**Background**

Operators of large public pools need to clean the floor overnight without draining the pool or sending in a diver. We want a tracked, cable-fed underwater robot that scrubs the floor, lifts the dirt and works from wall to wall by itself. Its supply trolley, handset and filter bags already exist. We build underwater cleaning machines and expect to sell 150 a year. This is a premium product: reliability comes before price, but cost still counts.

**Goals**

- Clean a path at least 550 mm wide and move at least 900 l/min.
- Travel at about 0.2 and 0.4 m/s, in both directions.
- Hold a straight line over 25 m, steer from the handset and reverse on touching a wall, without damage at full speed.
- Cross from level floor onto slopes of up to 30 degrees.
- Let pool staff change brushes and the pump's wearing parts with hand tools, leaving the pump in place.

**Constraints**

- Size without cable: at most 900 mm long, 700 mm wide and 350 mm high.
- Mass: 52 kg in air; 5 to 10 kg net weight in water.
- Chlorinated water at 5 to 40 °C, down to 7 m; IP68.
- Supply at the robot: isolated 42 V three-phase, at most 36 A and 2.5 kW, through 40 m of cable that must float. There is no protective earth.
- Staff lift the robot out by this cable.
- The discharge branch clamps onto a round outlet of 80 mm outside diameter, on top of the machine.
- Hardened steel moulds cannot be paid back at this volume. Two fitters assemble the machines with ordinary workshop tools.

---

**What the water leaves to work with**

Under water the robot weighs only 5 to 10 kg, so grip limits it, not motor power. At 8 kg and a grip of 0.8 the tracks can pull 63 N, which is 5 N·m at their 80 mm pitch radius. The harder case is the dry pool side. My mass estimate is 57 kg, or 560 N, and at a grip of 0.6 that asks 560 × 0.6 × 0.080 = 27 N·m. I size the drive for that, and the load to lift is 560 N.

Buoyancy has to come from somewhere. A sealed hull of 586 × 610 mm would carry 0.7 bar at 7 m, about 25 kN on its roof. I let the hood flood and fill it with closed-cell foam instead. Two sawn foam blocks trim the heavier left side and rear. Around the pump a pocket of 300 × 172 mm stays free of foam: the 2.8 l that it would hold would cut the net weight from 8 to 5.6 kg and move it to some 170 mm behind the middle.

**The pump lies flat and becomes the chassis**

An upright scroll would stand about 200 mm high and need an elbow from the floor beside it. Laid flat, the pump draws straight up through the bottom plate, and its scroll leads to the outlet at one level. The motor stands on top, with its lid at 264 mm.

A separate frame would add mass where I have none to spare. So the volute, sand-cast in A356, has a 12 mm deck, and pump, outlet, front fork and drive unit all stand on that one milled face. Gear housing and fork are sand castings too. All three have 1.5° of draft and 2.5 mm of stock on machined faces.

The supply sets the impeller. The drive takes 7 A and the clutches 1.2 A, which leaves the pump about 27.5 A: √3 × 42 × 27.5 × 0.85 = 1.7 kW in, and an estimated 1.35 kW at the shaft. The motor is rated 1.5 kW, a tenth above that; one of 2.3 kW would weigh 2.4 kg more. A 98 mm impeller with five vanes should move about 1030 l/min for that. Its tip runs at 14.9 m/s, so with the outlet blocked I expect 0.55ρu², or 1.2 bar. With 0.7 bar of depth the shaft seal may see 1.9 bar, so I buy a pressure type rated for 3 bar. It runs on a hard-chromed sleeve behind a V-ring and a grease room.

For service, a ring around the inlet comes off on four screws from below. The opening behind it is 100.6 mm, so the impeller, sleeve and seal follow it out while the motor stays put.

A grille is milled into this ring, as an open inlet would let fingers and hard debris reach the vanes. Its slots are 6 mm wide and lie 12 mm below the shaft's end, the nearest thing that turns; ISO 13857 asks for 10 mm. They leave 2880 of the bore's 4070 mm² open, so the water passes them at 6.0 m/s instead of 4.2. Grit under 6 mm still reaches the vanes, and larger dirt stays outside.

**Running straight on one motor**

Two motors would steer without clutches. But tracks 522 mm apart that differ by 1% in speed turn the robot by 0.25/0.522 rad, or 27°, over 25 m. One motor on one cross shaft locks both tracks together, and an electromagnetic clutch at each end releases a track to steer.

A pole-changing motor turns at 700 or 1450 rpm. Through a 30:1 worm and 50-tooth wheels on 10 mm pitch, that gives 0.19 and 0.40 m/s. At the higher speed 250 W is 1.65 N·m; times 30 and about 0.6 worm efficiency, it gives 30 N·m against the 27 needed. The brushes' drag comes on top, so on a dry floor the motor may run above its rating before the tracks slip; the trolley's overload trip must be set for this. Each clutch carries 20 N·m. The output shafts are 20 mm stainless. Half the dry weight on one wheel, with 250 N of track pull, bends them to about 26 MPa at the outboard bearing.

Worm and wheel are a bought set, the worm ground. The worm hangs below the motor's fixed bearing, so the end shield takes its thrust both ways. Each motor's upper bearing floats against a wave washer.

**Tracks and brushes**

The tracks are stock toothed belts, 1350 × 50 mm, with a guide rib that takes side load. This length on 50-tooth wheels fixes the wheelbase at 425 mm. The front fork slides 3 mm forward to tension them and 6 mm back to release them. Moulded wheels would need a steel tool for 600 pieces a year, so I turn them from acetal and hob the teeth with a stock hob.

Each brush half takes its drive from its own wheel by a round belt, at 140/48 = 2.9 times wheel speed. That saves motors, seals and cable cores. The bristles run at 0.68 m/s against 0.40 m/s of travel, so they scrub. The leading brush throws dirt toward the inlet; the trailing one throws it away, for a later pass.

Beside its arm each brush half leaves a strip of about 45 mm unbrushed, from 186 to 231 mm off the middle. A fixed strip brush under the bottom plate covers it on each side, with bristles from 183 to 233 mm.

The arms swing up 15° onto rubber pads. On a 30° slope they reach the pads when the front axle is still 84 mm from the foot, while the track touches the slope at 22 mm. In between, the brush carries the front end. Longer travel would cure this but needs room under the bumpers.

**Meeting the wall**

Each bumper slides 14 mm on two blocks. A magnet closes a reed switch after 3 mm, and polyurethane cushions engage after 9 mm. At 0.4 m/s, 57 kg carries 4.6 J. Over the last 5 mm that averages 0.91 kN, so each of the two brackets peaks near 1 kN. Water carried along in the hood adds to this. The brackets have slots, so a bumper can stand 3° askew and send the robot back on a new line.

**Housings, metals and cables**

Apart from the cast gear housing, the sealed housings are turned from 6061 with spigots and static O-rings; turning gives round sealing faces with no tooling. Wet shafts are 316. Shafts inside the oil or the dry rooms are C45. Zinc anodes protect the mixed metals. Plates are laser-cut 5052, and the hood is vacuum-formed ASA.

The supply cable floats on air sealed in a ribbed sleeve: 500 g/m against 565 g/m displaced. A ribbed clamp grips its bare sheath and takes the lift, so no load reaches the terminals. If it slips, the robot drops: the cable's aramid braid must be anchored too, for the 7 × 560 N = 3.9 kN usual with fibre slings, and the sheath opened for it sealed again. The cable ends in a sealed pot, from which separate cables run through glands to the pump, motor, clutches and sensors. The pump's terminals lie under their own lid.

**Putting it together**

The volute comes first, then the fork on its dowels, the outlet and the finished pump. The drive unit is built and shimmed on the bench, then bolted down on two dowels, one of them in a slot. The bottom plate carries the strip brushes and hangs on four adjustable studs. The inlet ring goes in through it, and a shim behind the impeller sets 0.5 mm under the vanes. Arms, wheels, brushes, tracks, bumpers and cable follow, and the hood last, held by the outlet's collar. The brush shafts unscrew and come out sideways, which frees the brushes.

**Check against the brief**

- Size: met against 900 × 700 × 350 mm, 804 mm over the buffers and about 853 mm with both bumpers askew, 628 mm over the bristles, 309 mm at the outlet.
- Mass: missed; the estimate is 57 kg against 52. Lighter housings must save these 5 kg and the weight of what is still to be added, which is not yet shown: how thin their walls may be under water pressure and bearing loads has to be worked out. Foam must go to match, first at the front, beyond the pump's pocket, or the net weight moves further back.
- Net weight in water: about 8 kg by estimate, to be tested. It acts some 69 mm behind the middle, so the tracks press less at the front.
- Cleaning width: to be tested as an unbroken path. The brushes span 628 mm, but two strips of about 30 mm inside the splayed outer tufts are not brushed. The strip brushes cover the floor beside the arms, which joins the straight tufts over 2 × 278 = 556 mm. That is only 6 mm to spare, and the brush halves leave about 4 mm between them in the middle until their bristles spread. If a line stays there, the inner tufts must lean further.
- Flow: to be tested; 1030 l/min estimated, without the loss at the grille. Leaves can cover the grille and cut the flow further. Its loss has to be worked out, and the grille made larger in diameter, with its slots still 6 mm wide, if less than 900 l/min is left.
- Speeds: met by calculation, 0.19 and 0.40 m/s both ways against about 0.2 and 0.4.
- Straight running, steering and reversing: to be tested. A released track has no brake, so the radius of a turn is not fixed. If turns scatter too much, each output shaft needs a brake.
- Wall contact at full speed: to be tested, above all on one corner. There one bracket may take 1.8 kN, 31.5 mm above its middle: 57 N·m, or about 190 MPa in the 28 × 8 mm beside its slot, near the yield point of 5052-H32. It must be thicker, unless a closer sum clears it.
- 30° slope: to be tested, with the brush taking load as described. On the slope 8 kg pulls back with 39 N and a grip of 0.8 gives 54 N, which leaves 15 N for all drag. How much grip is lost while a brush carries one end has to be worked out; if too much, the arms need more travel under higher bumpers.
- Depth, temperature and IP68: to be tested. Chlorine: not shown; how long acetal, NBR and bare aluminium last in it at 40 °C has to be found before release, and the aluminium may need anodizing.
- Supply: about 2.1 of the 2.5 kW while cleaning, but the current is not shown: 35.7 A leaves a margin of only 0.3 A on an estimated pump load. If the measured load is higher, the impeller must be turned down. No core is used as an earth. Missed at the pump's start: switched straight on, an induction motor draws 5 to 7 times its rated current, here 31 A, so 155 A or more before the cable's resistance lowers it. Can the buyer's trolley bear that? If not, the pump needs a frequency converter at the trolley, as the robot has no room for one.
- Floating cable: met by calculation, 65 g/m of lift; to be tested at depth, where the water squeezes the sleeve.
- Lifting by the cable: missed, as the clamp alone holds the robot. How the braid's end is gripped, which part of the robot takes its 3.9 kN and how the sheath is sealed again have to be worked out. Clamp grip at 1.5 × 560 = 840 N, to allow for jerks and water carried out: to be tested.
- Outlet: met, 80 mm.
- Service with hand tools: met for brushes, impeller, sleeve and seal. The wear guard under the volute comes off only after the hood, the tracks and the bottom plate.
- Cost: not costed. No piece needs a hardened steel mould, but the bumper rail needs an extrusion die.
- Assembly by two fitters: to be tested on the first machines.

Not yet in the model that follows, and needed for its release:

- Braid anchorage.
- Lighter housings, and less foam to match.
- Thicker bumper brackets, if needed.
- Pump start, once the buyer answers.

design.py (build123d, millimetres) builds the pieces and their assembly, and ends with product, the parts list, where each made piece names the folder of its shop programs. Its other words: bodies: what moves as one, the first standing still; joins: how the copies of a body hold; joints: a tree, each at 0 in the pose drawn; stops: copies that meet at the end of a range; loops: pins that close a linkage; couples: gears, screws, belts and cables; rolls: how it runs on the floor; springs: their two ends; cables: drawn only; order: each copy with the way it comes from, and how far; show: about six seconds of the product at work; along: threaded on before the wire is fixed; bends: pressed aside as the other moves; yearly: how many are made in a year; spec: the ratings, loads, sizes and flows of such a product; drives: what moves each axis. Part 1 of 4:

FILE: design.py
"""Tracked, cable-fed cleaner for public pools: float hood, centrifugal pump, worm drive with two steering clutches."""
import functools
import math
from collections import namedtuple

from build123d import *


# ---------------------------------------------------------------- main sizes
# x runs across, y from front to rear, z up. Pieces on an axle have their z along it, measured from the robot's middle plane.
BELT_PITCH, WHEEL_TEETH, TRACK_LENGTH = 10, 50, 1350  # T10 belt
AXLE_Y = (TRACK_LENGTH - WHEEL_TEETH * BELT_PITCH) / 4
AXLE_Z = 82
DECK = AXLE_Z  # the volute's top, on which everything stands
PUMP_Y = -171
OUTLET = (36, 14)
POT = (160, 30)  # terminal pot
POT_D, POT_BORE, POT_CIRCLE, LID_SPIGOT = 134, 112, 123, 9  # the pot and the pump's terminal room have lids of one size
DRAFT, STOCK = 1.5, 2.5  # of the sand castings
PRESS, SHRINK = 0.04, 0.2
SLIDING = 0.02  # play of a bearing's outer ring that is pushed in by hand (H7)
WAVE_GAP = 2  # behind each motor's floating bearing, for its wave washer
SLIP = 0.14  # play of the large spigots
PLAY = 0.3  # end play of what runs in plain bushes, and the take-up under a nut that clamps a hub

# ---------------------------------------------------------------- holes and outlines
UP, DOWN = (0, 0, 1), (0, 0, -1)
PITCH = {3: 0.5, 4: 0.7, 5: 0.8, 6: 1.0, 8: 1.25, 10: 1.5, 12: 1.75}
CLEAR = {3: 3.4, 4: 4.5, 5: 5.5, 6: 6.6, 8: 9.0}
CLINCH = {4: (5.4, 7.9), 5: (6.4, 8.7)}  # self-clinching nuts: shank, body
Holes = namedtuple("Holes", "kind d depth points way blind pitch sink", defaults=(DOWN, False, 0, 0))


def tapped(d, depth, points, way=DOWN, blind=True, pitch=None):
    return Holes("tap", d, depth, points, way, blind, pitch or PITCH[d])


def clearance(d, depth, points, way=DOWN):
    return Holes("drill", CLEAR[d], depth, points, way)


def countersunk(d, depth, points, way=DOWN, below=0.0):
    """For ISO 10642 heads, which lie flush, or below the face."""
    return Holes("drill", CLEAR[d], depth, points, way, sink=2.24 * d + 2 * below)


def core_drill(h):
    return round(h.d - h.pitch + 0.001, 1) if h.kind == "tap" else h.d


def drilled_depth(h):
    return h.depth + 3 * h.pitch * h.blind


def polar(r, angle, centre=(0, 0)):
    return centre[0] + r * math.cos(math.radians(angle)), centre[1] + r * math.sin(math.radians(angle))


def bolt_circle(d, count, z, first=0, centre=(0, 0)):
    return [(*polar(d / 2, first + 360 * k / count, centre), z) for k in range(count)]


def outline(points):
    """A face through (u, v) corners; a third number chamfers the corner or, if negative, rounds it."""
    if sum(p[0] * q[1] - q[0] * p[1] for p, q in zip(points, points[1:] + points[:1])) < 0:
        points = points[::-1]
    with BuildSketch() as sketch:
        Polygon(*[p[:2] for p in points], align=None)
        for u, v, edge in (p for p in points if len(p) == 3):
            corner = sketch.vertices().sort_by_distance((u, v, 0))[0]
            chamfer(corner, edge) if edge > 0 else fillet(corner, -edge)
    return sketch.sketch


def half_section(profile):
    """The section of a round piece, from corners given as (diameter, z)."""
    return Plane.XZ * outline([(d / 2, *rest) for d, *rest in profile])


def turned(profile):
    with BuildPart() as piece:
        revolve(half_section(profile), Axis.Z)
    return piece.part


def sleeve(bore, outside, z0, z1):
    return [(bore, z0), (outside, z0), (outside, z1), (bore, z1)]


def groove(d, root, z0, z1):
    return [(d, z0), (root, z0), (root, z1), (d, z1)]


def ring_groove(bore, z, cord=3.0, d=None):
    """For a static O-ring on a spigot: 20% squeeze."""
    return groove(d or bore - 0.05, bore - 1.6 * cord, z - cord * 2 / 3, z + cord * 2 / 3)


def lid(rim, top):
    """Shuts a terminal room, with an O-ring on its spigot."""
    return [(0, rim), (POT_BORE - 10, rim), (POT_BORE - 10, rim - LID_SPIGOT), (POT_BORE - 0.05, rim - LID_SPIGOT, 1), *ring_groove(POT_BORE, rim - LID_SPIGOT / 2), (POT_BORE - 0.05, rim),
            (POT_D, rim, 0.5), (POT_D, top, 1), (0, top)]


def cutters(*tables):
    """The room that drills, taps and countersinks leave."""
    rooms = []
    for h in tables:
        core, deep = core_drill(h), drilled_depth(h)
        mouth = [(0, -0.01), (h.sink, -0.01), (h.sink, 0), (h.d, (h.sink - h.d) / 2)] if h.sink else [(0, -0.01), (h.d, -0.01)]
        if not h.blind:
            end = [(h.d, h.depth + 0.01), (0, h.depth + 0.01)]
        else:
            end = [(h.d, h.depth), (core, h.depth)] * (h.kind == "tap") + [(core, deep), (0, deep + 0.18 * core)]
        room = turned(mouth + end)
        rooms += [Plane(p, z_dir=h.way).location * room for p in h.points]
    return rooms


def rounded(centre, length, width, radius=None, angle=0):
    """A rectangle with round corners; without a radius, a slot or circle."""
    with BuildSketch() as sketch:
        with Locations(centre):
            if radius:
                RectangleRounded(length, width, radius, rotation=angle)
            elif length > width:
                SlotOverall(length, width, rotation=angle)
            else:
                Circle(width / 2)
    return sketch.sketch


def circle(centre, d):
    return rounded(centre, d, d)


def blended(sketch, radius):
    """The outline with its inside corners rounded."""
    return Face(sketch.face().outer_wire().offset_2d(radius).offset_2d(-radius))


Key = namedtuple("Key", "shaft width height length sunk hub")  # DIN 6885 A: sunk into the shaft, depth in the hub
KEY_15, KEY_17, KEY_17_LONG, KEY_24 = Key(15, 5, 5, 28, 3, 2.3), Key(17, 5, 5, 14, 3, 2.3), Key(17, 5, 5, 36, 3, 2.3), Key(24, 8, 7, 20, 4, 3.3)


def make_key(key):
    with BuildPart() as piece:
        with BuildSketch(Plane.YZ):
            SlotOverall(key.length, key.width, rotation=90)
        extrude(amount=key.height)
    return piece.part


def key_place(key, z):
    return Pos(key.shaft / 2 - key.sunk, 0, z)


def keyway(key, z0, z1):
    return Solid.make_box(key.shaft / 2 + key.hub, key.width, z1 - z0, Plane((0, -key.width / 2, z0)))


def keyed_shaft(profile, seats):
    with BuildPart() as piece:
        revolve(half_section(profile), Axis.Z)
        add([key_place(key, z) * make_key(key) for key, z in seats], mode=Mode.SUBTRACT)
    return piece.part


def threaded_end(d, tip, shoulder):
    """From the axis over a threaded end and its relief to the shoulder."""
    way, root = math.copysign(1, shoulder - tip), d - 1.5 * PITCH[d]
    relief = shoulder - way * 3
    return [(0, tip), (d, tip, PITCH[d] * 0.8), (d, relief), (root, relief), (root, shoulder)]


def involute_gear(teeth, module, root, tip, shift=0.0, backlash=0.0, flank=20):
    """A gear's outline with a tooth on the x axis."""
    pressure = math.radians(flank)
    base = module * teeth / 2 * math.cos(pressure)
    involute = lambda a: math.tan(a) - a
    thick = module * (math.pi / 2 + 2 * shift * math.tan(pressure)) - backlash
    half = lambda r: math.degrees(thick / (module * teeth) + involute(pressure) - involute(math.acos(min(base / r, 1))))
    start, step = max(base, root), 360 / teeth
    radii = [start, start + 0.4 * (tip - start), tip]
    with BuildSketch() as sketch:
        with BuildLine():
            for at in (k * step for k in range(teeth)):
                for side in (-1, 1):
                    ThreePointArc(*[polar(r, at + side * half(r)) for r in radii])
                    if start > root:
                        Line(polar(root, at + side * half(start)), polar(start, at + side * half(start)))
                ThreePointArc(polar(tip, at - half(tip)), polar(tip, at), polar(tip, at + half(tip)))
                ThreePointArc(polar(root, at + half(start)), polar(root, at + step / 2), polar(root, at + step - half(start)))
        make_face()
    return sketch.sketch


def bent_strip(points, thickness, radius):
    """The section of a sheet whose middle line runs through points, bent with that inside radius."""
    with BuildLine() as middle:
        FilletPolyline(*points, radius=radius + thickness / 2)
    sides = [middle.wire().offset_2d(thickness / 2, side=side, closed=False) for side in (Side.LEFT, Side.RIGHT)]
    ends = [sorted((side.position_at(0), side.position_at(1)), key=lambda p: (p - Vector(points[0])).length) for side in sides]
    face = Face(Wire([*sides[0].edges(), *sides[1].edges(), *(Edge.make_line(a, b) for a, b in zip(*ends))]))
    return face if face.normal_at().Z > 0 else -face


# ---------------------------------------------------------------- hood and float
HOOD_WIDTH, HOOD_LENGTH, HOOD_RIM, HOOD_TOP, HOOD_WALL = 586, 610, 127, 250, 3
HOOD_CORNER, HOOD_EDGE, HOOD_DRAFT = 20, 16, 1.5
CABLE_NOTCH = (68, 196, 228)  # from x, to x, in to y
PUMP_BOSS, OUTLET_BOSS, RIDGE = (202, 164, 25), (186, 166, 10), (174, 152, 4.5)  # across the foot, across the top, height
HOOD_HOLE = 96
ARCH_TOP, ARCH_RADIUS, ARCH_FROM, ARCH_TO, ARCH_FOOT = 186, 68, -213, 236, 12
FLOAT_ARCH_FROM, FLOAT_ARCH_X = -224, 270  # the foam stays 5 clear of a fully tensioned track
TRACK_ROOM, WHEEL_ROOM = (228, 172), (212, 164)  # further in, over the tracks and over the wheels' belt grooves: from x, top
CABLE_WINDOW = (50, 214, 220, 259, 210)  # in the notch's wall: from x, to x, from y, to y, top
SENSOR_NOTCH = (52, 19, 177)  # width at the rim, radius, top
COLLAR_SEAT = 232
GLUE, FLOAT_DRAFT = 0.1, 3
SIDE_FLOAT, SIDE_FLOAT_Z = (250, 102, 55), 99  # behind the left side plate, to trim the terminal pot and the cable
REAR_FLOAT, REAR_FLOAT_AT = (250, 66, 48), (-36, 95)  # on the bottom plate, to trim the drive unit


def hood_plan(inset):
    x, y, (left, right, deep) = HOOD_WIDTH / 2 - inset, HOOD_LENGTH / 2 - inset, CABLE_NOTCH
    outer, inner = -(HOOD_CORNER - inset), -(32 + inset)
    return outline([(-x, -y, outer), (x, -y, outer), (x, y, outer), (right + inset, y, outer), (right + inset, deep - inset, inner),
                    (left - inset, deep - inset, inner), (left - inset, y, outer), (-x, y, outer)])


@functools.cache
def hood_slab(inset, draft=HOOD_DRAFT):
    with BuildPart() as slab:
        extrude(Pos(0, 0, HOOD_RIM) * hood_plan(inset), HOOD_TOP - HOOD_RIM - inset, taper=draft)
        fillet(slab.faces().sort_by(Axis.Z)[-1].edges(), HOOD_EDGE - inset)
    return slab.part


def boss_section(sizes, inset):
    foot, top, high = sizes
    slope = math.atan2(high, (foot - top) / 2)
    back, z = 2 * inset * math.tan(slope / 2), HOOD_TOP - inset
    toe = foot - back + 0.4 / math.tan(slope)
    return [(0, z - 1), (toe + 16, z - 1), (toe + 16, z - 0.2), (toe, z - 0.2, -6 - inset), (top - back, z + high, inset - 7), (0, z + high)]


@functools.cache
def hood_body(inset):
    """The hood filled solid: its outside, or with an inset its inside."""
    span = Vector(*OUTLET) - Vector(0, PUMP_Y)
    across = [(d / 2, *rest) for d, *rest in boss_section(RIDGE, inset)[1:-1]]
    with BuildPart() as body:
        add(hood_slab(inset))
        with BuildSketch(Plane((0, PUMP_Y, 0), x_dir=(-span.Y, span.X, 0), z_dir=span)):
            add(outline(across + [(-u, *rest) for u, *rest in across[::-1]]))
        extrude(amount=span.length)
        add(Pos(0, PUMP_Y) * turned(boss_section(PUMP_BOSS, inset)))
        add(Pos(*OUTLET) * turned(boss_section(OUTLET_BOSS, inset)))
    return body.part


def arch(front=ARCH_FROM, rear=ARCH_TO, top=ARCH_TOP):
    """Over each track, seen along x."""
    with BuildSketch() as sketch:
        with Locations(((front + rear) / 2, top - ARCH_RADIUS)):
            SlotCenterToCenter(rear - front, 2 * ARCH_RADIUS)
    return sketch.sketch


def arch_foot():
    """The round between the arch's front end and the rim: its centre, and where it leaves the arch."""
    centre = (ARCH_FROM, ARCH_TOP - ARCH_RADIUS)
    angle = 180 - math.degrees(math.asin((HOOD_RIM + ARCH_FOOT - centre[1]) / (ARCH_RADIUS + ARCH_FOOT)))
    return polar(ARCH_RADIUS + ARCH_FOOT, angle, centre), polar(ARCH_RADIUS, angle, centre)


def hood_arch():
    with BuildSketch() as sketch:
        add(arch())
        with Locations((ARCH_FROM, HOOD_RIM)):
            Rectangle(HOOD_LENGTH, 20, align=(Align.CENTER, Align.MAX))
        fillet(sketch.vertices().sort_by_distance((*arch_foot()[1], 0))[0], ARCH_FOOT)
    return sketch.sketch


def sensor_notch():
    """In the front and rear walls, seen along y."""
    wide, radius, top = SENSOR_NOTCH
    lean = math.degrees(math.atan2(wide / 2 - radius, top - radius - HOOD_RIM))
    left, right = polar(radius, 180 - lean, (0, top - radius)), polar(radius, lean, (0, top - radius))
    foot = wide / 2 + 10 * math.tan(math.radians(lean))
    with BuildSketch() as sketch:
        with BuildLine():
            ThreePointArc(right, (0, top), left)
            Polyline(left, (-foot, HOOD_RIM - 10), (foot, HOOD_RIM - 10), right)
        make_face()
    return sketch.sketch


def cable_window():
    left, right, front, back, _ = CABLE_WINDOW
    return rounded(((left + right) / 2, (front + back) / 2), right - left, back - front, 11)


def side_cuts(sketch, x_from):
    return [extrude(Plane.YZ.offset(side * x_from) * sketch, 100, dir=(side, 0, 0), mode=Mode.PRIVATE) for side in (1, -1)]


def sensor_cuts(y_from):
    return [extrude(Plane.XZ.offset(side * y_from) * sensor_notch(), 80, dir=(0, -side, 0), mode=Mode.PRIVATE) for side in (1, -1)]


def make_hood():
    with BuildPart() as hood:
        add(hood_body(0))
        add(hood_body(HOOD_WALL), mode=Mode.SUBTRACT)
        add(side_cuts(hood_arch(), HOOD_WIDTH / 2 - HOOD_CORNER) + sensor_cuts(280), mode=Mode.SUBTRACT)
        extrude(cable_window(), CABLE_WINDOW[-1], dir=UP, mode=Mode.SUBTRACT)
        with Locations((*OUTLET, HOOD_TOP)):
            Cylinder(HOOD_HOLE / 2, 40, mode=Mode.SUBTRACT)
    return hood.part


def float_rooms():
    """What the float leaves free, all open downward."""
    rooms = [(circle((0, PUMP_Y), 186), HOOD_TOP), (rounded((0, PUMP_Y), 300, 172, 20), HOOD_TOP),  # pump, and a pocket that keeps weight on the front
             (circle((0, MOTOR_Y), 158), 178), (circle((0, MOTOR_Y), 138), HOOD_TOP), (circle(OUTLET, 78), HOOD_TOP),
             (rounded((0, 196), 260, 140, 12), 148), (rounded((2, 218), 212, 112, 20), 182),  # gear housing, and the clutch leads' loops
             (rounded((142, 58), 140, 156, 40), 174), (rounded((88, 112), 70, 36, angle=MOTOR_GLAND_ANGLE), 168),  # cables from the terminal pot, and the drive motor's gland
             (rounded((146, 150), 250, 58, angle=90), 214),  # floating cable and its clamp
             *[(rounded((s * FRAME_MID, e * (AXLE_Y + sum(BRACKET_SCREWS) / 2)), 40, 52, 10), HOOD_RIM + 11) for s in (1, -1) for e in (1, -1)],  # brackets' screws
             (rounded(polar(165, GLAND_ANGLE, (0, PUMP_Y)), 220, 44, angle=GLAND_ANGLE), HOOD_TOP)]  # pump cable
    return [extrude(Pos(0, 0, HOOD_RIM - 1) * plan, top - HOOD_RIM + 1, taper=HOOD_DRAFT, mode=Mode.PRIVATE) for plan, top in rooms]


def make_float():
    with BuildPart() as foam:
        add(hood_slab(HOOD_WALL + GLUE, FLOAT_DRAFT))
        add(side_cuts(arch(FLOAT_ARCH_FROM), FLOAT_ARCH_X) + sensor_cuts(250), mode=Mode.SUBTRACT)
        add(side_cuts(arch(FLOAT_ARCH_FROM, top=TRACK_ROOM[1]), TRACK_ROOM[0]), mode=Mode.SUBTRACT)
        for end in (1, -1):
            add(side_cuts(arch(end * AXLE_Y - 10, end * AXLE_Y + 10, WHEEL_ROOM[1]), WHEEL_ROOM[0]), mode=Mode.SUBTRACT)
        for room in float_rooms():
            add(room, mode=Mode.SUBTRACT)
        with Locations((*OUTLET, COLLAR_SEAT)):
            Cone(HOOD_HOLE / 2, HOOD_HOLE / 2 + 0.5, 20, align=(Align.CENTER, Align.CENTER, Align.MIN), mode=Mode.SUBTRACT)
    return foam.part


def foam_block(sizes):
    with BuildPart() as foam:
        Box(*sizes)
    return foam.part


def make_side_float():
    return foam_block(SIDE_FLOAT)


def make_rear_float():
    return foam_block(REAR_FLOAT)


# ---------------------------------------------------------------- pump; z is the height above the floor
VOLUTE_FOOT, DECK_THICK, SCROLL_WALL = 28, 12, 9
SCROLL_RADIUS, SCROLL_STEP, PASSAGE_END, TONGUE_LEAN = 100, 7, 32, 192
PUMP_SPIGOT, PUMP_FLANGE, PUMP_STATOR, PUMP_BORE = 124, 176, 135, 70
STUD_CIRCLE, PUMP_STUD = 158, 165
PIPE, PIPE_BORE, PIPE_WAIST, PIPE_NECK, PIPE_FOOT, OUTLET_TOP, OUTLET_CIRCLE, COLLAR = 70, 58, 64, 67, 90, 309, 90, 80
COLLAR_THREAD = (2, 226, 256)  # M70 x 2 on the pipe: pitch, from, to
JACKET_D, JACKET_FOOT, JACKET_TOP = 143, 98, 214
COVER_D, COVER_RIM, COVER_CEILING, COVER_FLOOR, COVER_TOP, PUMP_LID_TOP = 140, 224, 223, 231, 258, 264
PUMP_STACK = (154, 200)
PUMP_BEARINGS = (98, 212)  # 6204, fixed, and 6203, floating
IMPELLER, VANES, VANE_THICK, VANE_TIP, SHROUD, IMPELLER_HUB = 98, 5, 3, 36.5, (62, 66), (48, 70)
IMPELLER_KEY = 59
IMPELLER_SHIM = 0.5  # between hub and wear sleeve; picked at assembly, from none to twice this, for a gap of 0.5 under the vanes
IMPELLER_SEAT = [z + IMPELLER_SHIM + PLAY for z in IMPELLER_HUB]
GUARD_THICK, DIFFUSER, DIFFUSER_RIM, DIFFUSER_CIRCLE, DIFFUSER_FOOT, DIFFUSER_TOP, INLET = 5, 100, 132, 116, 14, 36, 72
GRILLE, GRILLE_GAP, GRILLE_BARS = (20, 25), 6, 8  # across the inlet: from and to, and slots that keep fingers from the impeller
GLAND_ANGLE, GLAND_Z, GLAND_FLAT, NIPPLE_Z, NIPPLE_FLAT = 50, 231, 68, 88, 73
FORK_Y, FORK_SCREWS_X = -62, (-128, -104, 104, 128)
MOUNT_Y, MOUNT_SCREW_X, MOUNT_STUD_X = -112, 124, 154
FOOT_SCREWS = [(x, y) for x in (-54, 54) for y in (77, 97)]
DOWEL, FORK_DOWELS, FOOT_DOWELS = (8, 24), [(-76, -57), (76, -57)], [(-30, 80), (30, 80)]  # they guide the fork, and set the drive unit square
SENSOR_SCREWS_Y, SENSOR_SCREWS_X, EAR_Y = 280, (-9, 9), 290
GUARD_SCREWS = [(111, -190), (71, -251), (-56, -245), (-84, -160), (14, -98), (-2, -30), (21, 50), (82, -6), (103, -98)]

PUMP_STUDS = bolt_circle(STUD_CIRCLE, 3, DECK, centre=(0, PUMP_Y))
VOLUTE_TOP_HOLES = [
    tapped(8, DECK_THICK, [PUMP_STUDS[0], PUMP_STUDS[2], *[(x, FORK_Y, DECK) for x in FORK_SCREWS_X], *[(s * MOUNT_SCREW_X, MOUNT_Y, DECK) for s in (1, -1)],
                           *[(*p, DECK) for p in FOOT_SCREWS]], blind=False),
    tapped(8, 15, [PUMP_STUDS[1]]),
    tapped(6, 13, bolt_circle(OUTLET_CIRCLE, 3, DECK, 44, OUTLET)[:2]),
    tapped(6, DECK_THICK, bolt_circle(OUTLET_CIRCLE, 3, DECK, 44, OUTLET)[2:], blind=False),
    tapped(5, DECK_THICK, [(x, -SENSOR_SCREWS_Y, DECK) for x in SENSOR_SCREWS_X], blind=False),
    Holes("ream", DOWEL[0], DECK_THICK, [(*p, DECK) for p in FORK_DOWELS + FOOT_DOWELS], sink=DOWEL[0] + 0.6)]
VOLUTE_FOOT_HOLES = [tapped(5, 12, [(*p, VOLUTE_FOOT) for p in GUARD_SCREWS], UP)]


def scroll(grow=0):
    """The water's way: four arcs round the impeller, then straight to the outlet."""
    s = SCROLL_STEP
    arcs = [((x * s, PUMP_Y + y * s), SCROLL_RADIUS - 2 * s * k + grow) for k, (x, y) in enumerate([(1, 1), (1, -1), (-1, -1), (-1, 1)])]
    span, end = Vector(*OUTLET) - Vector(*arcs[0][0]), PASSAGE_END + grow
    leave = math.degrees(math.atan2(span.Y, span.X) - math.acos((arcs[0][1] - end) / span.length))
    wall = (Vector(*OUTLET) - Vector(*arcs[3][0])).dot(Vector(*polar(1, TONGUE_LEAN))) + end
    tongue = TONGUE_LEAN - math.degrees(math.acos(wall / arcs[3][1]))
    turns = [(leave, -90), (-90, -180), (180, 90), (90, tongue)]
    with BuildSketch() as sketch:
        with BuildLine():
            for (centre, r), (a, b) in [*zip(arcs, turns), ((OUTLET, end), (TONGUE_LEAN, leave))]:
                ThreePointArc(polar(r, b, centre), polar(r, (a + b) / 2, centre), polar(r, a, centre))
            Line(polar(end, TONGUE_LEAN, OUTLET), polar(arcs[3][1], tongue, arcs[3][0]))
            Line(polar(arcs[0][1], leave, arcs[0][0]), polar(end, leave, OUTLET))
        make_face()
        fillet(sketch.vertices().sort_by_distance(polar(arcs[3][1], tongue, arcs[3][0]))[0], 4)
    return sketch.sketch


@functools.cache
def scroll_outside():
    """The scroll's wall with a boss for each screw."""
    with BuildSketch() as sketch:
        add(scroll(SCROLL_WALL))
        with Locations(*GUARD_SCREWS):
            Circle(9)
        with Locations(*[h.points[k][:2] for h, k in ((VOLUTE_TOP_HOLES[1], 0), (VOLUTE_TOP_HOLES[2], 0), (VOLUTE_TOP_HOLES[2], 1))]):
            Circle(9)
    return blended(sketch.sketch, 5)


def deck_outline():
    with BuildSketch() as sketch:
        add(outline([(-20, -EAR_Y, -6), (20, -EAR_Y, -6), (20, -280), (78, -262, -30), (126, -205, -30), (126, -136), (141, -132, -8), (141, -44, -8),
                     (98, -44), (88, 38, -20), (65, 66), (65, 108, -8), (-65, 108, -8), (-65, 62, -8), (-22, 30), (-22, -44), (-141, -44, -8), (-141, -132, -8),
                     (-99, -136), (-99, -205, -30), (-68, -258, -30), (-20, -278)]))
    return blended(sketch.sketch, 8)


def volute_casting(stock=0.0):
    deck, depth = Plane((0, 0, DECK)), DECK - VOLUTE_FOOT + stock
    with BuildPart() as passage:
        extrude(Pos(0, 0, DECK - DECK_THICK) * scroll(-1), depth, dir=DOWN, taper=-DRAFT)
        fillet(passage.edges().group_by(Axis.Z)[-1], 2.5)
    with BuildPart() as volute:
        extrude(deck * circle((0, 0), 800), DECK_THICK, dir=DOWN)
        extrude(deck * scroll_outside(), depth, dir=DOWN, taper=DRAFT)
        fillet(volute.faces().filter_by(Plane.XY).sort_by(Axis.Z)[1].inner_wires()[0].edges(), 3)
        extrude(deck * deck_outline(), depth, dir=DOWN, taper=DRAFT, mode=Mode.INTERSECT)
        if stock:
            extrude(deck * deck_outline(), stock, dir=UP, taper=DRAFT)
        add(passage.part, mode=Mode.SUBTRACT)
    return volute.part


def make_volute():
    with BuildPart() as volute:
        add(volute_casting())
        with BuildSketch(Plane.XY.offset(DECK)):
            with Locations((0, PUMP_Y)):
                Circle(PUMP_SPIGOT / 2)
            with Locations(OUTLET):
                Circle(PIPE_BORE / 2)
        extrude(amount=-DECK_THICK - 3, mode=Mode.SUBTRACT)
        add(cutters(*VOLUTE_TOP_HOLES, *VOLUTE_FOOT_HOLES), mode=Mode.SUBTRACT)
    return volute.part


GUARD_FOOT = VOLUTE_FOOT - GUARD_THICK
GUARD_HOLES = [countersunk(5, GUARD_THICK, [(*p, GUARD_FOOT) for p in GUARD_SCREWS], UP),
               Holes("drill", CLINCH[5][0], GUARD_THICK, bolt_circle(DIFFUSER_CIRCLE, 4, GUARD_FOOT, 45, (0, PUMP_Y)), UP)]


def guard_outline():
    with BuildSketch() as sketch:
        add(scroll(SCROLL_WALL))
        with Locations(*GUARD_SCREWS):
            Circle(9)
    return blended(sketch.sketch, 8) - circle((0, PUMP_Y), DIFFUSER + 0.6)


def make_wear_guard():
    """Shuts the volute from below against 1.2 bar, and carries the diffuser ring."""
    with BuildPart() as guard:
        with BuildSketch(Plane.XY.offset(GUARD_FOOT)):
            add(guard_outline())
        extrude(amount=GUARD_THICK)
        add(cutters(*GUARD_HOLES), mode=Mode.SUBTRACT)
    return guard.part


# Four screws free it from below, through the bottom plate; impeller, wear sleeve and seal then come out by the same way
DIFFUSER_RING = [(0, GRILLE[0]), (INLET, GRILLE[0]), (INLET, DIFFUSER_FOOT, -5), (DIFFUSER_RIM, DIFFUSER_FOOT, 1), (DIFFUSER_RIM, GUARD_FOOT, 0.5), (DIFFUSER, GUARD_FOOT), (DIFFUSER, DIFFUSER_TOP, 1), (INLET, DIFFUSER_TOP, -3), (INLET, GRILLE[1]), (0, GRILLE[1])]
DIFFUSER_HOLES = [countersunk(5, GUARD_FOOT - DIFFUSER_FOOT, bolt_circle(DIFFUSER_CIRCLE, 4, DIFFUSER_FOOT, 45), UP)]


def drilled(profile, *tables):
    """A turned piece with its holes."""
    with BuildPart() as piece:
        revolve(half_section(profile), Axis.Z)
        add(cutters(*tables), mode=Mode.SUBTRACT)
    return piece.part


def grille_slots():
    """Milled with a 4 mm cutter; a narrow rim stays at the bore."""
    across = INLET - 1
    bar = (across - (GRILLE_BARS + 1) * GRILLE_GAP) / GRILLE_BARS
    with BuildSketch() as sketch:
        Circle(across / 2)
        with GridLocations(GRILLE_GAP + bar, 0, GRILLE_BARS, 1):
            Rectangle(bar, INLET, mode=Mode.SUBTRACT)
        fillet([v for v in sketch.vertices() if abs(v.Y) > 1], 2)
    return sketch.sketch


def make_diffuser_ring():
    with BuildPart() as piece:
        add(drilled(DIFFUSER_RING, *DIFFUSER_HOLES))
        extrude(Pos(0, 0, DIFFUSER_FOOT) * grille_slots(), DIFFUSER_TOP - DIFFUSER_FOOT, dir=UP, mode=Mode.SUBTRACT)
    return piece.part


def impeller_casting(stock=0.0):
    """Half open; the vanes sweep back from a turn to the left, seen from above. About 1030 l/min for 1.35 kW at the shaft."""
    with BuildPart() as impeller:
        with BuildSketch(Plane.XY.offset(VANE_TIP - stock)):
            with PolarLocations(0, VANES):
                SlotArc(Edge.make_three_point_arc(polar(24, 0), polar(37, -43), polar(IMPELLER / 2 - 2.5, -70)), VANE_THICK)
        extrude(amount=SHROUD[0] - VANE_TIP + stock)
        revolve(half_section([(0, IMPELLER_HUB[0] - stock), (28, IMPELLER_HUB[0] - stock), (28, SHROUD[0], -6), (IMPELLER, SHROUD[0]), (IMPELLER, SHROUD[1]),
                              (36, SHROUD[1], -2), (36, IMPELLER_HUB[1] + stock), (0, IMPELLER_HUB[1] + stock)]), Axis.Z)
        under = impeller.faces().filter_by(Plane.XY).filter_by_position(Axis.Z, SHROUD[0] - 0.1, SHROUD[0] + 0.1)[0]
        fillet([e for root in under.inner_wires() if len(root.edges()) > 1 for e in root.edges()], 0.8)
    return impeller.part


def make_impeller():
    with BuildPart() as impeller:
        add(impeller_casting())
        revolve(half_section(sleeve(0, KEY_17.shaft, *IMPELLER_HUB)), Axis.Z, mode=Mode.SUBTRACT)
        add(keyway(KEY_17, *IMPELLER_HUB), mode=Mode.SUBTRACT)
    return impeller.part


SEAT_17, PUMP_ROTOR_SEAT, SLEEVE_RING = KEY_17.shaft - 0.03, 25 + PRESS, 74.5
PUMP_SHAFT = [*threaded_end(12, 32, IMPELLER_SEAT[0]), (SEAT_17, IMPELLER_SEAT[0], 0.5), (SEAT_17, IMPELLER_SEAT[1]), (20, IMPELLER_SEAT[1], 0.5),
              *ring_groove(20, SLEEVE_RING, 2, 20), (20, PUMP_BEARINGS[0] + 14), (25, PUMP_BEARINGS[0] + 14, 0.3), (25, 121), (29, 121, 0.5), (29, PUMP_STACK[0] - 4, 0.5), (PUMP_ROTOR_SEAT, PUMP_STACK[0] - 4),
              (PUMP_ROTOR_SEAT, PUMP_STACK[1] + 6, 1), (22, PUMP_STACK[1] + 6), (22, PUMP_BEARINGS[1], 0.3), (17, PUMP_BEARINGS[1]), (17, PUMP_BEARINGS[1] + 12, 0.5), (0, PUMP_BEARINGS[1] + 12)]
PUMP_SHAFT_KEYS = [(KEY_17, IMPELLER_KEY)]
SLEEVE_FOOT = IMPELLER_HUB[1] + IMPELLER_SHIM  # the seal goes on over this end, back first; the other bears on the bearing's inner ring
WEAR_SLEEVE = [(20.03, SLEEVE_FOOT, 0.3), (25, SLEEVE_FOOT, 0.6), (25, PUMP_BEARINGS[0], 0.3), (20.03, PUMP_BEARINGS[0], 0.5)]
HOUSING_FOOT, HOUSING_RING, COVER_RING, HOUSING_BOSS, HOUSING_RIM = 72, JACKET_FOOT + 5, JACKET_TOP - 5, 60, 108
# From the water inward: V-ring, seal cover, grease room, and a pressure seal that the water pushes onto its shoulder. Spent grease leaves under the V-ring's lip
PUMP_V_RING, SEAL_COVER, SEAL_COVER_TOP, SEAL_COVER_BORE, SEAL_CIRCLE, GREASE_ROOM, PUMP_SEAL = 77, 80, 81, 27, 67, 56, (89, 95)
BEARING_HOUSING = [(SEAL_COVER + 0.4, HOUSING_FOOT, 0.5), (PUMP_SPIGOT - SLIP, HOUSING_FOOT, 1), (PUMP_SPIGOT - SLIP, DECK), (PUMP_FLANGE, DECK, 1), (PUMP_FLANGE, JACKET_FOOT, 1), (PUMP_STATOR - 0.05, JACKET_FOOT),
                   *ring_groove(PUMP_STATOR, HOUSING_RING), (PUMP_STATOR - 0.05, HOUSING_RIM, 1), (HOUSING_BOSS, HOUSING_RIM), (HOUSING_BOSS, 117, 1), (47, 117, 0.5),
                   *groove(47, 49.5, PUMP_BEARINGS[0] + 15.85, PUMP_BEARINGS[0] + 14), (47, PUMP_BEARINGS[0]), (34, PUMP_BEARINGS[0], 0.5), (34, PUMP_SEAL[1]), (42, PUMP_SEAL[1]), (42, PUMP_SEAL[0], 0.5),
                   (GREASE_ROOM, PUMP_SEAL[0]), (GREASE_ROOM, SEAL_COVER_TOP), (SEAL_COVER + 0.4, SEAL_COVER_TOP)]
HOUSING_RECESS, HOUSING_FLATS = sleeve(HOUSING_BOSS, 123, 96, HOUSING_RIM), (60, 180, 300)
HOUSING_STUD_HOLES = [clearance(8, JACKET_FOOT - DECK, bolt_circle(STUD_CIRCLE, 3, JACKET_FOOT))]
GREASE_WAY = [tapped(8, 8, [(-NIPPLE_FLAT, 0, NIPPLE_Z)], (1, 0, 0), pitch=1), Holes("drill", 6, NIPPLE_FLAT - GREASE_ROOM / 2 + 2, [(-NIPPLE_FLAT, 0, NIPPLE_Z)], (1, 0, 0), True)]
SEAL_SCREW_HOLES = [tapped(4, 8, bolt_circle(SEAL_CIRCLE, 3, SEAL_COVER_TOP), UP)]
SEAL_COVER_HOLES = [countersunk(4, SEAL_COVER_TOP - PUMP_V_RING, bolt_circle(SEAL_CIRCLE, 3, PUMP_V_RING), UP)]
PUMP_JACKET = [(PUMP_STATOR, JACKET_FOOT, 1), (JACKET_D, JACKET_FOOT, 0.5), (JACKET_D, JACKET_TOP, 0.5), (PUMP_STATOR, JACKET_TOP, 1), *groove(PUMP_STATOR, 131, PUMP_STACK[1] + 3.5, PUMP_STACK[1])]
COVER_MOUTH, COVER_ROOM, COVER_BOSS, COVER_SEAT = JACKET_TOP - 10, 124, 52, PUMP_BEARINGS[1] + 12 + WAVE_GAP
PUMP_COVER = [(COVER_ROOM, COVER_MOUTH), (PUMP_STATOR - 0.05, COVER_MOUTH, 1), *ring_groove(PUMP_STATOR, COVER_RING), (PUMP_STATOR - 0.05, JACKET_TOP), (PUMP_FLANGE, JACKET_TOP, 1),
              (PUMP_FLANGE, COVER_RIM, 1), (COVER_D, COVER_RIM), (COVER_D, COVER_TOP, 1), (POT_BORE, COVER_TOP, 1), (POT_BORE, COVER_FLOOR), (0, COVER_FLOOR), (0, COVER_SEAT), (40 + SLIDING, COVER_SEAT),
              (40 + SLIDING, PUMP_BEARINGS[1] - 1, 0.5), (COVER_ROOM, PUMP_BEARINGS[1] - 1)]
COVER_RECESS = sleeve(COVER_BOSS, COVER_ROOM, PUMP_BEARINGS[1] - 1, COVER_CEILING)
COVER_STUD_HOLES = [clearance(8, COVER_RIM - JACKET_TOP, bolt_circle(STUD_CIRCLE, 3, JACKET_TOP), UP)]
# The cable's cores rise through one window and the winding's leads through the other, to terminals that lie open under the lid
WINDOW_D, WINDOW_CIRCLE, TERMINAL_PITCH, TERMINAL_SCREWS = 28, 80, 12, 46
COVER_WINDOWS = bolt_circle(WINDOW_CIRCLE, 2, COVER_FLOOR, GLAND_ANGLE)
COVER_TOP_HOLES = [tapped(5, 12, bolt_circle(POT_CIRCLE, 4, COVER_TOP, GLAND_ANGLE + 45))]
TERMINAL_HOLES = [tapped(3, 6, bolt_circle(TERMINAL_SCREWS, 2, COVER_FLOOR, GLAND_ANGLE + 90))]
COVER_GLAND = [tapped(20, 18, [(*polar(GLAND_FLAT, GLAND_ANGLE), GLAND_Z)], (*polar(-1, GLAND_ANGLE), 0), False, 1.5)]
PUMP_LID = lid(COVER_TOP, PUMP_LID_TOP)
PUMP_LID_HOLES = [clearance(5, PUMP_LID_TOP - COVER_TOP, bolt_circle(POT_CIRCLE, 4, PUMP_LID_TOP, GLAND_ANGLE + 45))]


def flat(distance, angle, z0, z1):
    """What is milled off a rim to seat a gland or nipple."""
    return Rot(0, 0, angle) * Solid.make_box(30, 140, z1 - z0, Plane((distance, -70, z0)))


def make_pump_shaft():
    return keyed_shaft(PUMP_SHAFT, PUMP_SHAFT_KEYS)


def make_wear_sleeve():
    return turned(WEAR_SLEEVE)


def make_bearing_housing():
    with BuildPart() as housing:
        revolve(half_section(BEARING_HOUSING), Axis.Z)
        revolve(half_section(HOUSING_RECESS), Axis.Z, mode=Mode.SUBTRACT)
        add([flat(NIPPLE_FLAT, angle, DECK, JACKET_FOOT) for angle in HOUSING_FLATS], mode=Mode.SUBTRACT)
        add(cutters(*HOUSING_STUD_HOLES, *GREASE_WAY, *SEAL_SCREW_HOLES), mode=Mode.SUBTRACT)
    return housing.part


def make_seal_cover():
    return drilled(sleeve(SEAL_COVER_BORE, SEAL_COVER, PUMP_V_RING, SEAL_COVER_TOP), *SEAL_COVER_HOLES)


def make_pump_jacket():
    return turned(PUMP_JACKET)


def make_pump_cover():
    with BuildPart() as cover:
        revolve(half_section(PUMP_COVER), Axis.Z)
        revolve(half_section(COVER_RECESS), Axis.Z, mode=Mode.SUBTRACT)
        add(flat(GLAND_FLAT, GLAND_ANGLE, JACKET_TOP, COVER_TOP), mode=Mode.SUBTRACT)
        add([flat(NIPPLE_FLAT, angle, JACKET_TOP, COVER_RIM) for angle in HOUSING_FLATS[1:]], mode=Mode.SUBTRACT)
        with Locations(*COVER_WINDOWS):
            Cylinder(WINDOW_D / 2, COVER_FLOOR - COVER_CEILING, align=(Align.CENTER, Align.CENTER, Align.MAX), mode=Mode.SUBTRACT)
        add(cutters(*COVER_STUD_HOLES, *COVER_TOP_HOLES, *TERMINAL_HOLES, *COVER_GLAND), mode=Mode.SUBTRACT)
    return cover.part


def make_pump_lid():
    return drilled(PUMP_LID, *PUMP_LID_HOLES)


OUTLET_FLANGE = [(PIPE_BORE, DECK, 0.5), (104, DECK, 0.5), (104, DECK + 10, 1), (78, DECK + 10), (78, 106, 1), (PIPE + 0.2, 106, 0.5), (PIPE + 0.2, PIPE_FOOT), (PIPE_BORE, PIPE_FOOT)]
OUTLET_FLANGE_HOLES = [clearance(6, 10, bolt_circle(OUTLET_CIRCLE, 3, DECK, 44), UP)]
OUTLET_PIPE = [(PIPE_BORE, PIPE_FOOT, 0.5), (PIPE, PIPE_FOOT, 0.5), (PIPE, 114), (PIPE_WAIST, 122), (PIPE_WAIST, COLLAR_THREAD[1] - 8), (PIPE, COLLAR_THREAD[1]), (PIPE, COLLAR_THREAD[2] - 1.5),
               (PIPE_NECK, COLLAR_THREAD[2]), (PIPE_NECK, OUTLET_TOP, 0.5), (PIPE_BORE, OUTLET_TOP, 1)]
COLLAR_BORE = 67.8  # the thread's core
OUTLET_COLLAR = [(PIPE, COLLAR_SEAT, 0.4), (92, COLLAR_SEAT, 0.5), (92, COLLAR_SEAT + 6, 0.5), (COLLAR, COLLAR_SEAT + 6), (COLLAR, OUTLET_TOP, 1.5), (COLLAR_BORE, OUTLET_TOP, 0.5),
                 (COLLAR_BORE, COLLAR_THREAD[2] + 4), (PIPE + 1, COLLAR_THREAD[2] + 4), (PIPE + 1, COLLAR_THREAD[2] - 1), (PIPE, COLLAR_THREAD[2] - 1)]


def make_outlet_flange():
    return drilled(OUTLET_FLANGE, *OUTLET_FLANGE_HOLES)


def make_outlet_pipe():
    return turned(OUTLET_PIPE)


def make_outlet_collar():
    """Holds the float down; the discharge branch is clamped on it."""
    return turned(OUTLET_COLLAR)


# ---------------------------------------------------------------- drive unit
WORM_MODULE, WORM_WHEEL_TEETH, WORM_PITCH_D, WORM_FLANK, WORM_BACKLASH = 2.5, 30, 31, 20, 0.2
WORM_LEAD, WORM_CENTRES = math.pi * WORM_MODULE, (WORM_PITCH_D + WORM_MODULE * WORM_WHEEL_TEETH) / 2
WORM_ENDS, WORM_WHEEL_FACE, WORM_WHEEL_HUB = (AXLE_Z - 22, AXLE_Z + 22), 10, 14
BARREL, BARREL_FLANGE, BARREL_END, GEAR_ROOM = 104, 118, 112, 85
CARRIER_D, CARRIER_ENDS, CARRIER_LAND, OUTPUT_SPIGOT, OUTPUT_CIRCLE = 90, (20, 44), 42, 92, 105
TOWER, TOWER_TOP, SHIELD_SPIGOT, SHIELD_FOOT, WORM_WELL, WELL_FLOOR, SHIELD_CIRCLE = 104, 136, 56, 116, 40, 45, 80
FACE_RING = (90, 2.5)  # O-ring under the end shield
FOOT_WIDTH, FOOT_FRONT, FOOT_THICK, FOOT_SEAT, FOOT_PAD, EAR_WIDE, EAR_SEAT = 192, 66, 14, 110, 58, 40, 56
CLUTCH_GLAND_X, PLUG_Y, REAR_ANODES = 53, 248, [(-78, 88), (78, 88)]
PLUG_RING = (10, 14, 1)  # DIN 7603 A, under the oil plug
CLUTCH, COIL_FOOT, COIL_CIRCLE, CLUTCH_FACE = 82, 58, 47, 88
CROSS_BEARING, OIL_SEAL, CLUTCH_SEAT, ARMATURE_SEAT = 22, 35, (62, 78), (98.5, 118)
SHIM = 0.5  # behind each armature; picked at assembly for an air gap of 0.3
BEARING_SHIM = 0.2  # between each outboard bearing and its shoulder; picked at assembly for a shaft's end play of 0.1, so that the air gaps stay as set
OUTPUT_BEARINGS, OUTPUT_SEAL, NOSE, NOSE_END, ARM_JOURNAL = (120, 200), 213, 56, 224, 52
ARM_X, ARM_THICK, BUSH_FLANGE = 202, 10, 2
FRAME_X, ARM_OUT = ARM_X - BUSH_FLANGE, ARM_X + ARM_THICK + PLAY
WHEEL_HUB, HUB_HEX, THRUST_WASHER = (237, 275), 24, 3
MOTOR_STATOR, MOTOR_BORE, MOTOR_STACK, MOTOR_FLANGE, MOTOR_CIRCLE = 120, 70, (170, 220), 150, 139
SHIELD_FLOOR, SHIELD_RIM, MOTOR_TOP, MOTOR_BEARINGS, MOTOR_SEAL = 141, 160, 242, (120, 226), 132.5  # 6004, fixed, and 6201, floating
MOTOR_GLAND_ANGLE, MOTOR_GLAND_Z, MOTOR_GLAND_FLAT = -30, 149.5, 73
MOTOR_Y = AXLE_Y - WORM_CENTRES
SOCKET_Y, SOCKET_SCREWS = 33, [(-6, -10), (6, -10)]  # of the drive motor's plug, on the end shield's floor

# The gear housing has its origin in the middle of the cross shaft.
TOWER_AT, TOWER_HIGH = (0, -WORM_CENTRES), TOWER_TOP - AXLE_Z
FACE_GROOVE = (FACE_RING[0] - 0.6, FACE_RING[0] + 7.4, 2)
GEAR_TOP_HOLES = [
    tapped(5, 12, bolt_circle(SHIELD_CIRCLE, 3, TOWER_HIGH, 30, TOWER_AT)),
    tapped(12, 9, [(s * CLUTCH_GLAND_X, PLUG_Y - AXLE_Y, TOWER_HIGH) for s in (1, -1)], pitch=1.5),
    tapped(10, 11, [(0, PLUG_Y - AXLE_Y, TOWER_HIGH)], pitch=1),
    Holes("drill", 6, 44, [(0, PLUG_Y - AXLE_Y, TOWER_HIGH)]),
    clearance(8, FOOT_THICK, [(x, y - AXLE_Y, FOOT_THICK) for x, y in FOOT_SCREWS]),
    tapped(6, FOOT_THICK, [(x, y - AXLE_Y, FOOT_THICK) for x, y in REAR_ANODES], blind=False),
    tapped(5, DECK_THICK, [(x, SENSOR_SCREWS_Y - AXLE_Y, 0) for x in SENSOR_SCREWS_X], blind=False),
    Holes("ream", DOWEL[0], FOOT_THICK, [(x, y - AXLE_Y, FOOT_THICK) for x, y in FOOT_DOWELS[:1]]),
    Holes("drill", 6, 34, [(s * CLUTCH_GLAND_X, PLUG_Y - AXLE_Y, TOWER_HIGH) for s in (1, -1)])]  # each leads along the bore's wall into the ring room behind a coil
GEAR_END_HOLES = {s: [tapped(5, 12, [(s * BARREL_END, y, z) for y, z, _ in bolt_circle(OUTPUT_CIRCLE, 4, 0, 45)], (-s, 0, 0))] for s in (1, -1)}
CLIP_GROOVE = (94.5, CARRIER_ENDS[1], CARRIER_ENDS[1] + 2.15)  # snap ring SB 92 x 2, in the wider bore, where the carrier's O-ring passes without touching
BARREL_BORE = [(0, CARRIER_ENDS[0]), (CARRIER_D, CARRIER_ENDS[0]), (CARRIER_D, CARRIER_LAND - 1), (OUTPUT_SPIGOT, CARRIER_LAND), *groove(OUTPUT_SPIGOT, *CLIP_GROOVE),
               (OUTPUT_SPIGOT, BARREL_END - 1), (OUTPUT_SPIGOT + 2, BARREL_END), (0, BARREL_END)]
WORM_BORE = [(0, WELL_FLOOR), (WORM_WELL, WELL_FLOOR), (WORM_WELL, SHIELD_FOOT - 0.5), (SHIELD_SPIGOT, SHIELD_FOOT - 0.5), (SHIELD_SPIGOT, TOWER_TOP - 1), (SHIELD_SPIGOT + 2, TOWER_TOP), (0, TOWER_TOP)]


def along_x(side, y=0.0, z=0.0):
    """The place of a piece on an axle: its z points outward, its x up."""
    return Plane((0, y, z), x_dir=UP, z_dir=(side, 0, 0)).location


def foot_outline():
    x, y = FOOT_WIDTH / 2, FOOT_FRONT - AXLE_Y
    return outline([(-x, y, -12), (x, y, -12), (x, y + 46, -12), (40, y + 52, -12), (40, -30), (-40, -30), (-40, y + 52, -12), (-x, y + 46, -12)])


def dowel_slot():
    """For the second dowel, which only keeps the housing from turning."""
    x, y = FOOT_DOWELS[1]
    return rounded((x, y - AXLE_Y), DOWEL[0] + 2, DOWEL[0] + 0.06)


def gear_casting(stock=0.0):
    end, flange = BARREL_END + stock, BARREL_END - 20
    half = [(BARREL, flange - 4, -5), (BARREL_FLANGE, flange, -3), (BARREL_FLANGE, end + stock), (0, end + stock)]
    ear = lambda root: rounded((0, (EAR_Y - AXLE_Y + root) / 2), EAR_WIDE, EAR_Y - AXLE_Y - root, 6)
    seat = lambda x, wide, inset: rounded((x, (FOOT_FRONT + FOOT_SEAT) / 2 - AXLE_Y), wide - 2 * inset, FOOT_SEAT - FOOT_FRONT - 2 * inset, 12 - inset)
    with BuildPart() as housing:
        add(along_x(1) * turned([(d, -z, *edge) for d, z, *edge in half[::-1]] + half))
        if stock:
            extrude(rounded((0, 0), 2 * end + 3, 300, 5), BARREL_FLANGE, both=True, taper=DRAFT, mode=Mode.INTERSECT)
        extrude(circle(TOWER_AT, TOWER + 3), TOWER_HIGH + stock, taper=DRAFT)
        extrude(circle(TOWER_AT, WORM_WELL + 18), AXLE_Z - WELL_FLOOR + 7, dir=DOWN, taper=DRAFT)
        for x in (CLUTCH_GLAND_X, 0, -CLUTCH_GLAND_X):
            extrude(circle((x, PLUG_Y - AXLE_Y), 25), TOWER_HIGH + stock, taper=DRAFT)
        extrude(foot_outline(), FOOT_THICK, taper=DRAFT)
        extrude(ear(40), DECK_THICK, dir=DOWN, taper=DRAFT)
        if stock:
            extrude(ear(EAR_SEAT), stock, taper=DRAFT)
            extrude(seat(0, FOOT_WIDTH, 0), stock, dir=DOWN, taper=DRAFT)
            for side in (1, -1):
                extrude(Pos(0, 0, FOOT_THICK) * seat(side * (FOOT_WIDTH - FOOT_PAD) / 2, FOOT_PAD, 1), stock, taper=DRAFT)
    return housing.part


def make_gear_housing():
    with BuildPart() as housing:
        add(gear_casting())
        add(along_x(1) * turned(sleeve(0, GEAR_ROOM, -BARREL_END, BARREL_END)), mode=Mode.SUBTRACT)
        add([along_x(side) * turned(BARREL_BORE) for side in (1, -1)], mode=Mode.SUBTRACT)
        add(Pos(*TOWER_AT, -AXLE_Z) * turned(WORM_BORE), mode=Mode.SUBTRACT)
        add(Pos(*TOWER_AT) * turned(sleeve(*FACE_GROOVE[:2], TOWER_HIGH - FACE_GROOVE[2], TOWER_HIGH)), mode=Mode.SUBTRACT)
        extrude(dowel_slot(), FOOT_THICK, dir=UP, mode=Mode.SUBTRACT)
        add(cutters(*GEAR_TOP_HOLES, *GEAR_END_HOLES[1], *GEAR_END_HOLES[-1]), mode=Mode.SUBTRACT)
    return housing.part


# Worm and wheel are a stock set for 53 centres: the worm hardened and ground, the wheel throated, so that they touch along a line
WORM_TIP, WORM_ROOT, WORM_SLOPE = WORM_PITCH_D + 2 * WORM_MODULE, WORM_PITCH_D - 2.4 * WORM_MODULE, math.tan(math.radians(WORM_FLANK))
WORM_BLANK = [(KEY_15.shaft, WORM_ENDS[0], 0.5), (WORM_TIP, WORM_ENDS[0], 2), (WORM_TIP, WORM_ENDS[1], 2), (KEY_15.shaft, WORM_ENDS[1], 0.5)]
WORM_PHASE = AXLE_Z + WORM_LEAD / 4  # where the groove crosses the x axis


def half_thread(r):
    """Half the thickness of the worm's thread at that radius."""
    return WORM_LEAD / 4 - (r - WORM_PITCH_D / 2) * WORM_SLOPE


def make_worm():
    """Right-handed, one start."""
    corners = [(r, WORM_LEAD / 2 - half_thread(r)) for r in (WORM_ROOT / 2, WORM_TIP / 2 + 0.5)]
    gap = Plane.XZ * outline(corners + [(r, -z) for r, z in corners[::-1]])
    turn = Solid.sweep(gap.face(), Wire([Edge.make_helix(WORM_LEAD, WORM_LEAD, WORM_PITCH_D / 2)]), is_frenet=True)
    with BuildPart() as worm:
        add(Rot(0, 0, 100) * turned(WORM_BLANK))
        for k in range(-4, 3):
            add(Pos(0, 0, WORM_PHASE + k * WORM_LEAD) * turn, mode=Mode.SUBTRACT)
        add(keyway(KEY_15, *WORM_ENDS), mode=Mode.SUBTRACT)
    return worm.part


WORM_WHEEL_D, WORM_WHEEL_RIM, WORM_WHEEL_WEB = 82, 60, 5

WORM_WHEEL_HALF = [(KEY_24.shaft, WORM_WHEEL_HUB, 0.5), (38, WORM_WHEEL_HUB, 0.5), (38, WORM_WHEEL_WEB, -2), (WORM_WHEEL_RIM, WORM_WHEEL_WEB, -2), (WORM_WHEEL_RIM, WORM_WHEEL_FACE), (WORM_WHEEL_D, WORM_WHEEL_FACE)]


def tooth_gap(z):
    """The section at z of the room that the worm's thread sweeps as it rolls through the wheel's rim; it lies on the y axis."""
    pitch_r, root = WORM_CENTRES - WORM_PITCH_D / 2, WORM_CENTRES - math.sqrt((WORM_TIP / 2 + 0.5) ** 2 - z ** 2)

    def flank(side, r):
        angles = []
        for level in (root + (r - root) * k / 40 for k in range(41)):
            out, swing = WORM_CENTRES - level, math.acos(min(level / r, 1))
            thread = half_thread(math.hypot(out, z)) + WORM_BACKLASH / 2 - side * WORM_LEAD * math.atan2(z, out) / math.tau
            angles.append(thread / pitch_r + abs(swing - r * math.sin(swing) / pitch_r))
        return (*polar(r, 90 - side * math.degrees(max(angles))), z)

    radii = [root + (WORM_WHEEL_D / 2 + 0.3 - root) * share for share in (0, 0.08, 0.2, 0.35, 0.5, 0.75, 1)]
    right, left = ([flank(side, r) for r in radii] for side in (1, -1))
    return Face(Wire([Edge.make_spline(right), Edge.make_line(right[-1], left[-1]), Edge.make_spline(left[::-1]), Edge.make_line(left[0], right[0])]))


def make_worm_wheel():
    gap = Solid.make_loft([tooth_gap((WORM_WHEEL_FACE + 0.5) * k / 3).outer_wire() for k in range(-3, 4)])
    with BuildPart() as wheel:
        revolve(half_section(WORM_WHEEL_HALF + [(d, -z, *edge) for d, z, *edge in WORM_WHEEL_HALF[::-1]]), Axis.Z)
        Torus(WORM_CENTRES, WORM_PITCH_D / 2 - WORM_MODULE, mode=Mode.SUBTRACT)
        with PolarLocations(0, WORM_WHEEL_TEETH):
            add(gap, mode=Mode.SUBTRACT)
        add(keyway(KEY_24, -WORM_WHEEL_HUB, WORM_WHEEL_HUB), mode=Mode.SUBTRACT)
    return wheel.part


SEAT_24, SEAT_15 = KEY_24.shaft - 0.03, KEY_15.shaft - 0.03
CROSS_END = [*threaded_end(12, CLUTCH_FACE - 1, CLUTCH_SEAT[1]), (SEAT_17, CLUTCH_SEAT[1], 0.5), (SEAT_17, CLUTCH_SEAT[0]), (20, CLUTCH_SEAT[0], 0.8), (20, CROSS_BEARING), (SEAT_24, CROSS_BEARING, 0.5)]
CROSS_SHAFT = [*[(d, -z, *edge) for d, z, *edge in CROSS_END], *groove(SEAT_24, 22.9, -WORM_WHEEL_HUB - 1.3, -WORM_WHEEL_HUB), (SEAT_24, WORM_WHEEL_HUB), (29, WORM_WHEEL_HUB, 0.5),
               (29, CROSS_BEARING - 3, 0.5), (SEAT_24, CROSS_BEARING - 3), *CROSS_END[::-1]]
CLUTCH_KEY, ARMATURE_KEY, WHEEL_KEY = sum(CLUTCH_SEAT) / 2, sum(ARMATURE_SEAT) / 2, sum(WHEEL_HUB) / 2
CROSS_SHAFT_KEYS = [(KEY_24, 0), (KEY_17, CLUTCH_KEY), (KEY_17, -CLUTCH_KEY)]
CARRIER_RING, OUTPUT_RING, SHIELD_RINGS = 30, BARREL_END - 5, (128, SHIELD_RIM + 4.5)
SEAT_42 = 42 + SLIDING
CARRIER_RIM = [end + 0.1 for end in CARRIER_ENDS]
CARRIER = [(SEAT_42, CARRIER_RIM[0], 0.5), (CARRIER_D - 0.05, CARRIER_RIM[0], 1), *ring_groove(CARRIER_D, CARRIER_RING), (CARRIER_D - 0.05, CARRIER_RIM[1], 0.5),
           (64, CARRIER_RIM[1]), (64, COIL_FOOT, 0.5), (35.95, COIL_FOOT), (35.95, COIL_FOOT + 2.5, 0.5), (24, COIL_FOOT + 2.5), (24, OIL_SEAL + 7), (35, OIL_SEAL + 7),
           (35, CROSS_BEARING + 12 + BEARING_SHIM, 0.5), (SEAT_42, CROSS_BEARING + 12 + BEARING_SHIM)]
CARRIER_RECESS = sleeve(52, 78, CARRIER_RIM[0], CARRIER_ENDS[1] - 5)
COIL_HOLES = [tapped(4, 9, bolt_circle(COIL_CIRCLE, 3, COIL_FOOT, 60))]
NOSE_KEY, NOSE_KEY_X = KEY_17._replace(shaft=NOSE), FRAME_X - 16  # clocks the rear holder
NOSE_JOURNAL = ARM_JOURNAL - 0.4
ARM_CLIP = (49, ARM_OUT, ARM_OUT + 2.15)  # DIN 471 52 x 2
OUTPUT_HOUSING = [(80, BARREL_END - 10), (OUTPUT_SPIGOT - 0.05, BARREL_END - 10, 1), *ring_groove(OUTPUT_SPIGOT, OUTPUT_RING), (OUTPUT_SPIGOT - 0.05, BARREL_END), (BARREL_FLANGE, BARREL_END, 0.5),
                  (BARREL_FLANGE, BARREL_END + 10, 1), (66, BARREL_END + 10), (NOSE, 140), (NOSE, FRAME_X, 0.5), (NOSE_JOURNAL, FRAME_X), *groove(NOSE_JOURNAL, *ARM_CLIP),
                  (NOSE_JOURNAL, NOSE_END, 1), (21, NOSE_END), (21, OUTPUT_SEAL + 7), (35, OUTPUT_SEAL + 7), (35, OUTPUT_BEARINGS[1] + 12 + BEARING_SHIM, 0.5), (SEAT_42, OUTPUT_BEARINGS[1] + 12 + BEARING_SHIM),
                  *groove(SEAT_42, 44.5, OUTPUT_BEARINGS[0], OUTPUT_BEARINGS[0] - 1.85), (SEAT_42, BARREL_END + 2, 0.5), (80, BARREL_END + 2)]
OUTPUT_HOLES = [clearance(5, 10, bolt_circle(OUTPUT_CIRCLE, 4, BARREL_END, 45), UP)]
AXLE_END = 290
OUTPUT_SHAFT = [*threaded_end(12, CLUTCH_FACE + 1, ARMATURE_SEAT[0]), (SEAT_17, ARMATURE_SEAT[0], 0.5), (SEAT_17, ARMATURE_SEAT[1]), (20, ARMATURE_SEAT[1], 0.5), (20, OUTPUT_BEARINGS[0] + 12),
                (25, OUTPUT_BEARINGS[0] + 12, 0.3), *groove(25, 21, OUTPUT_BEARINGS[0] + 17, OUTPUT_BEARINGS[1] - 5), (25, OUTPUT_BEARINGS[1], 0.3), (20, OUTPUT_BEARINGS[1]),
                (20, WHEEL_HUB[0] - THRUST_WASHER, 0.3), (SEAT_17, WHEEL_HUB[0] - THRUST_WASHER), (SEAT_17, WHEEL_HUB[1] - PLAY, 0.5), *threaded_end(10, AXLE_END, WHEEL_HUB[1] - PLAY)[::-1]]
OUTPUT_SHAFT_KEYS = [(KEY_17, ARMATURE_KEY), (KEY_17_LONG, WHEEL_KEY)]
MOTOR_ROTOR_SEAT = 22 + PRESS
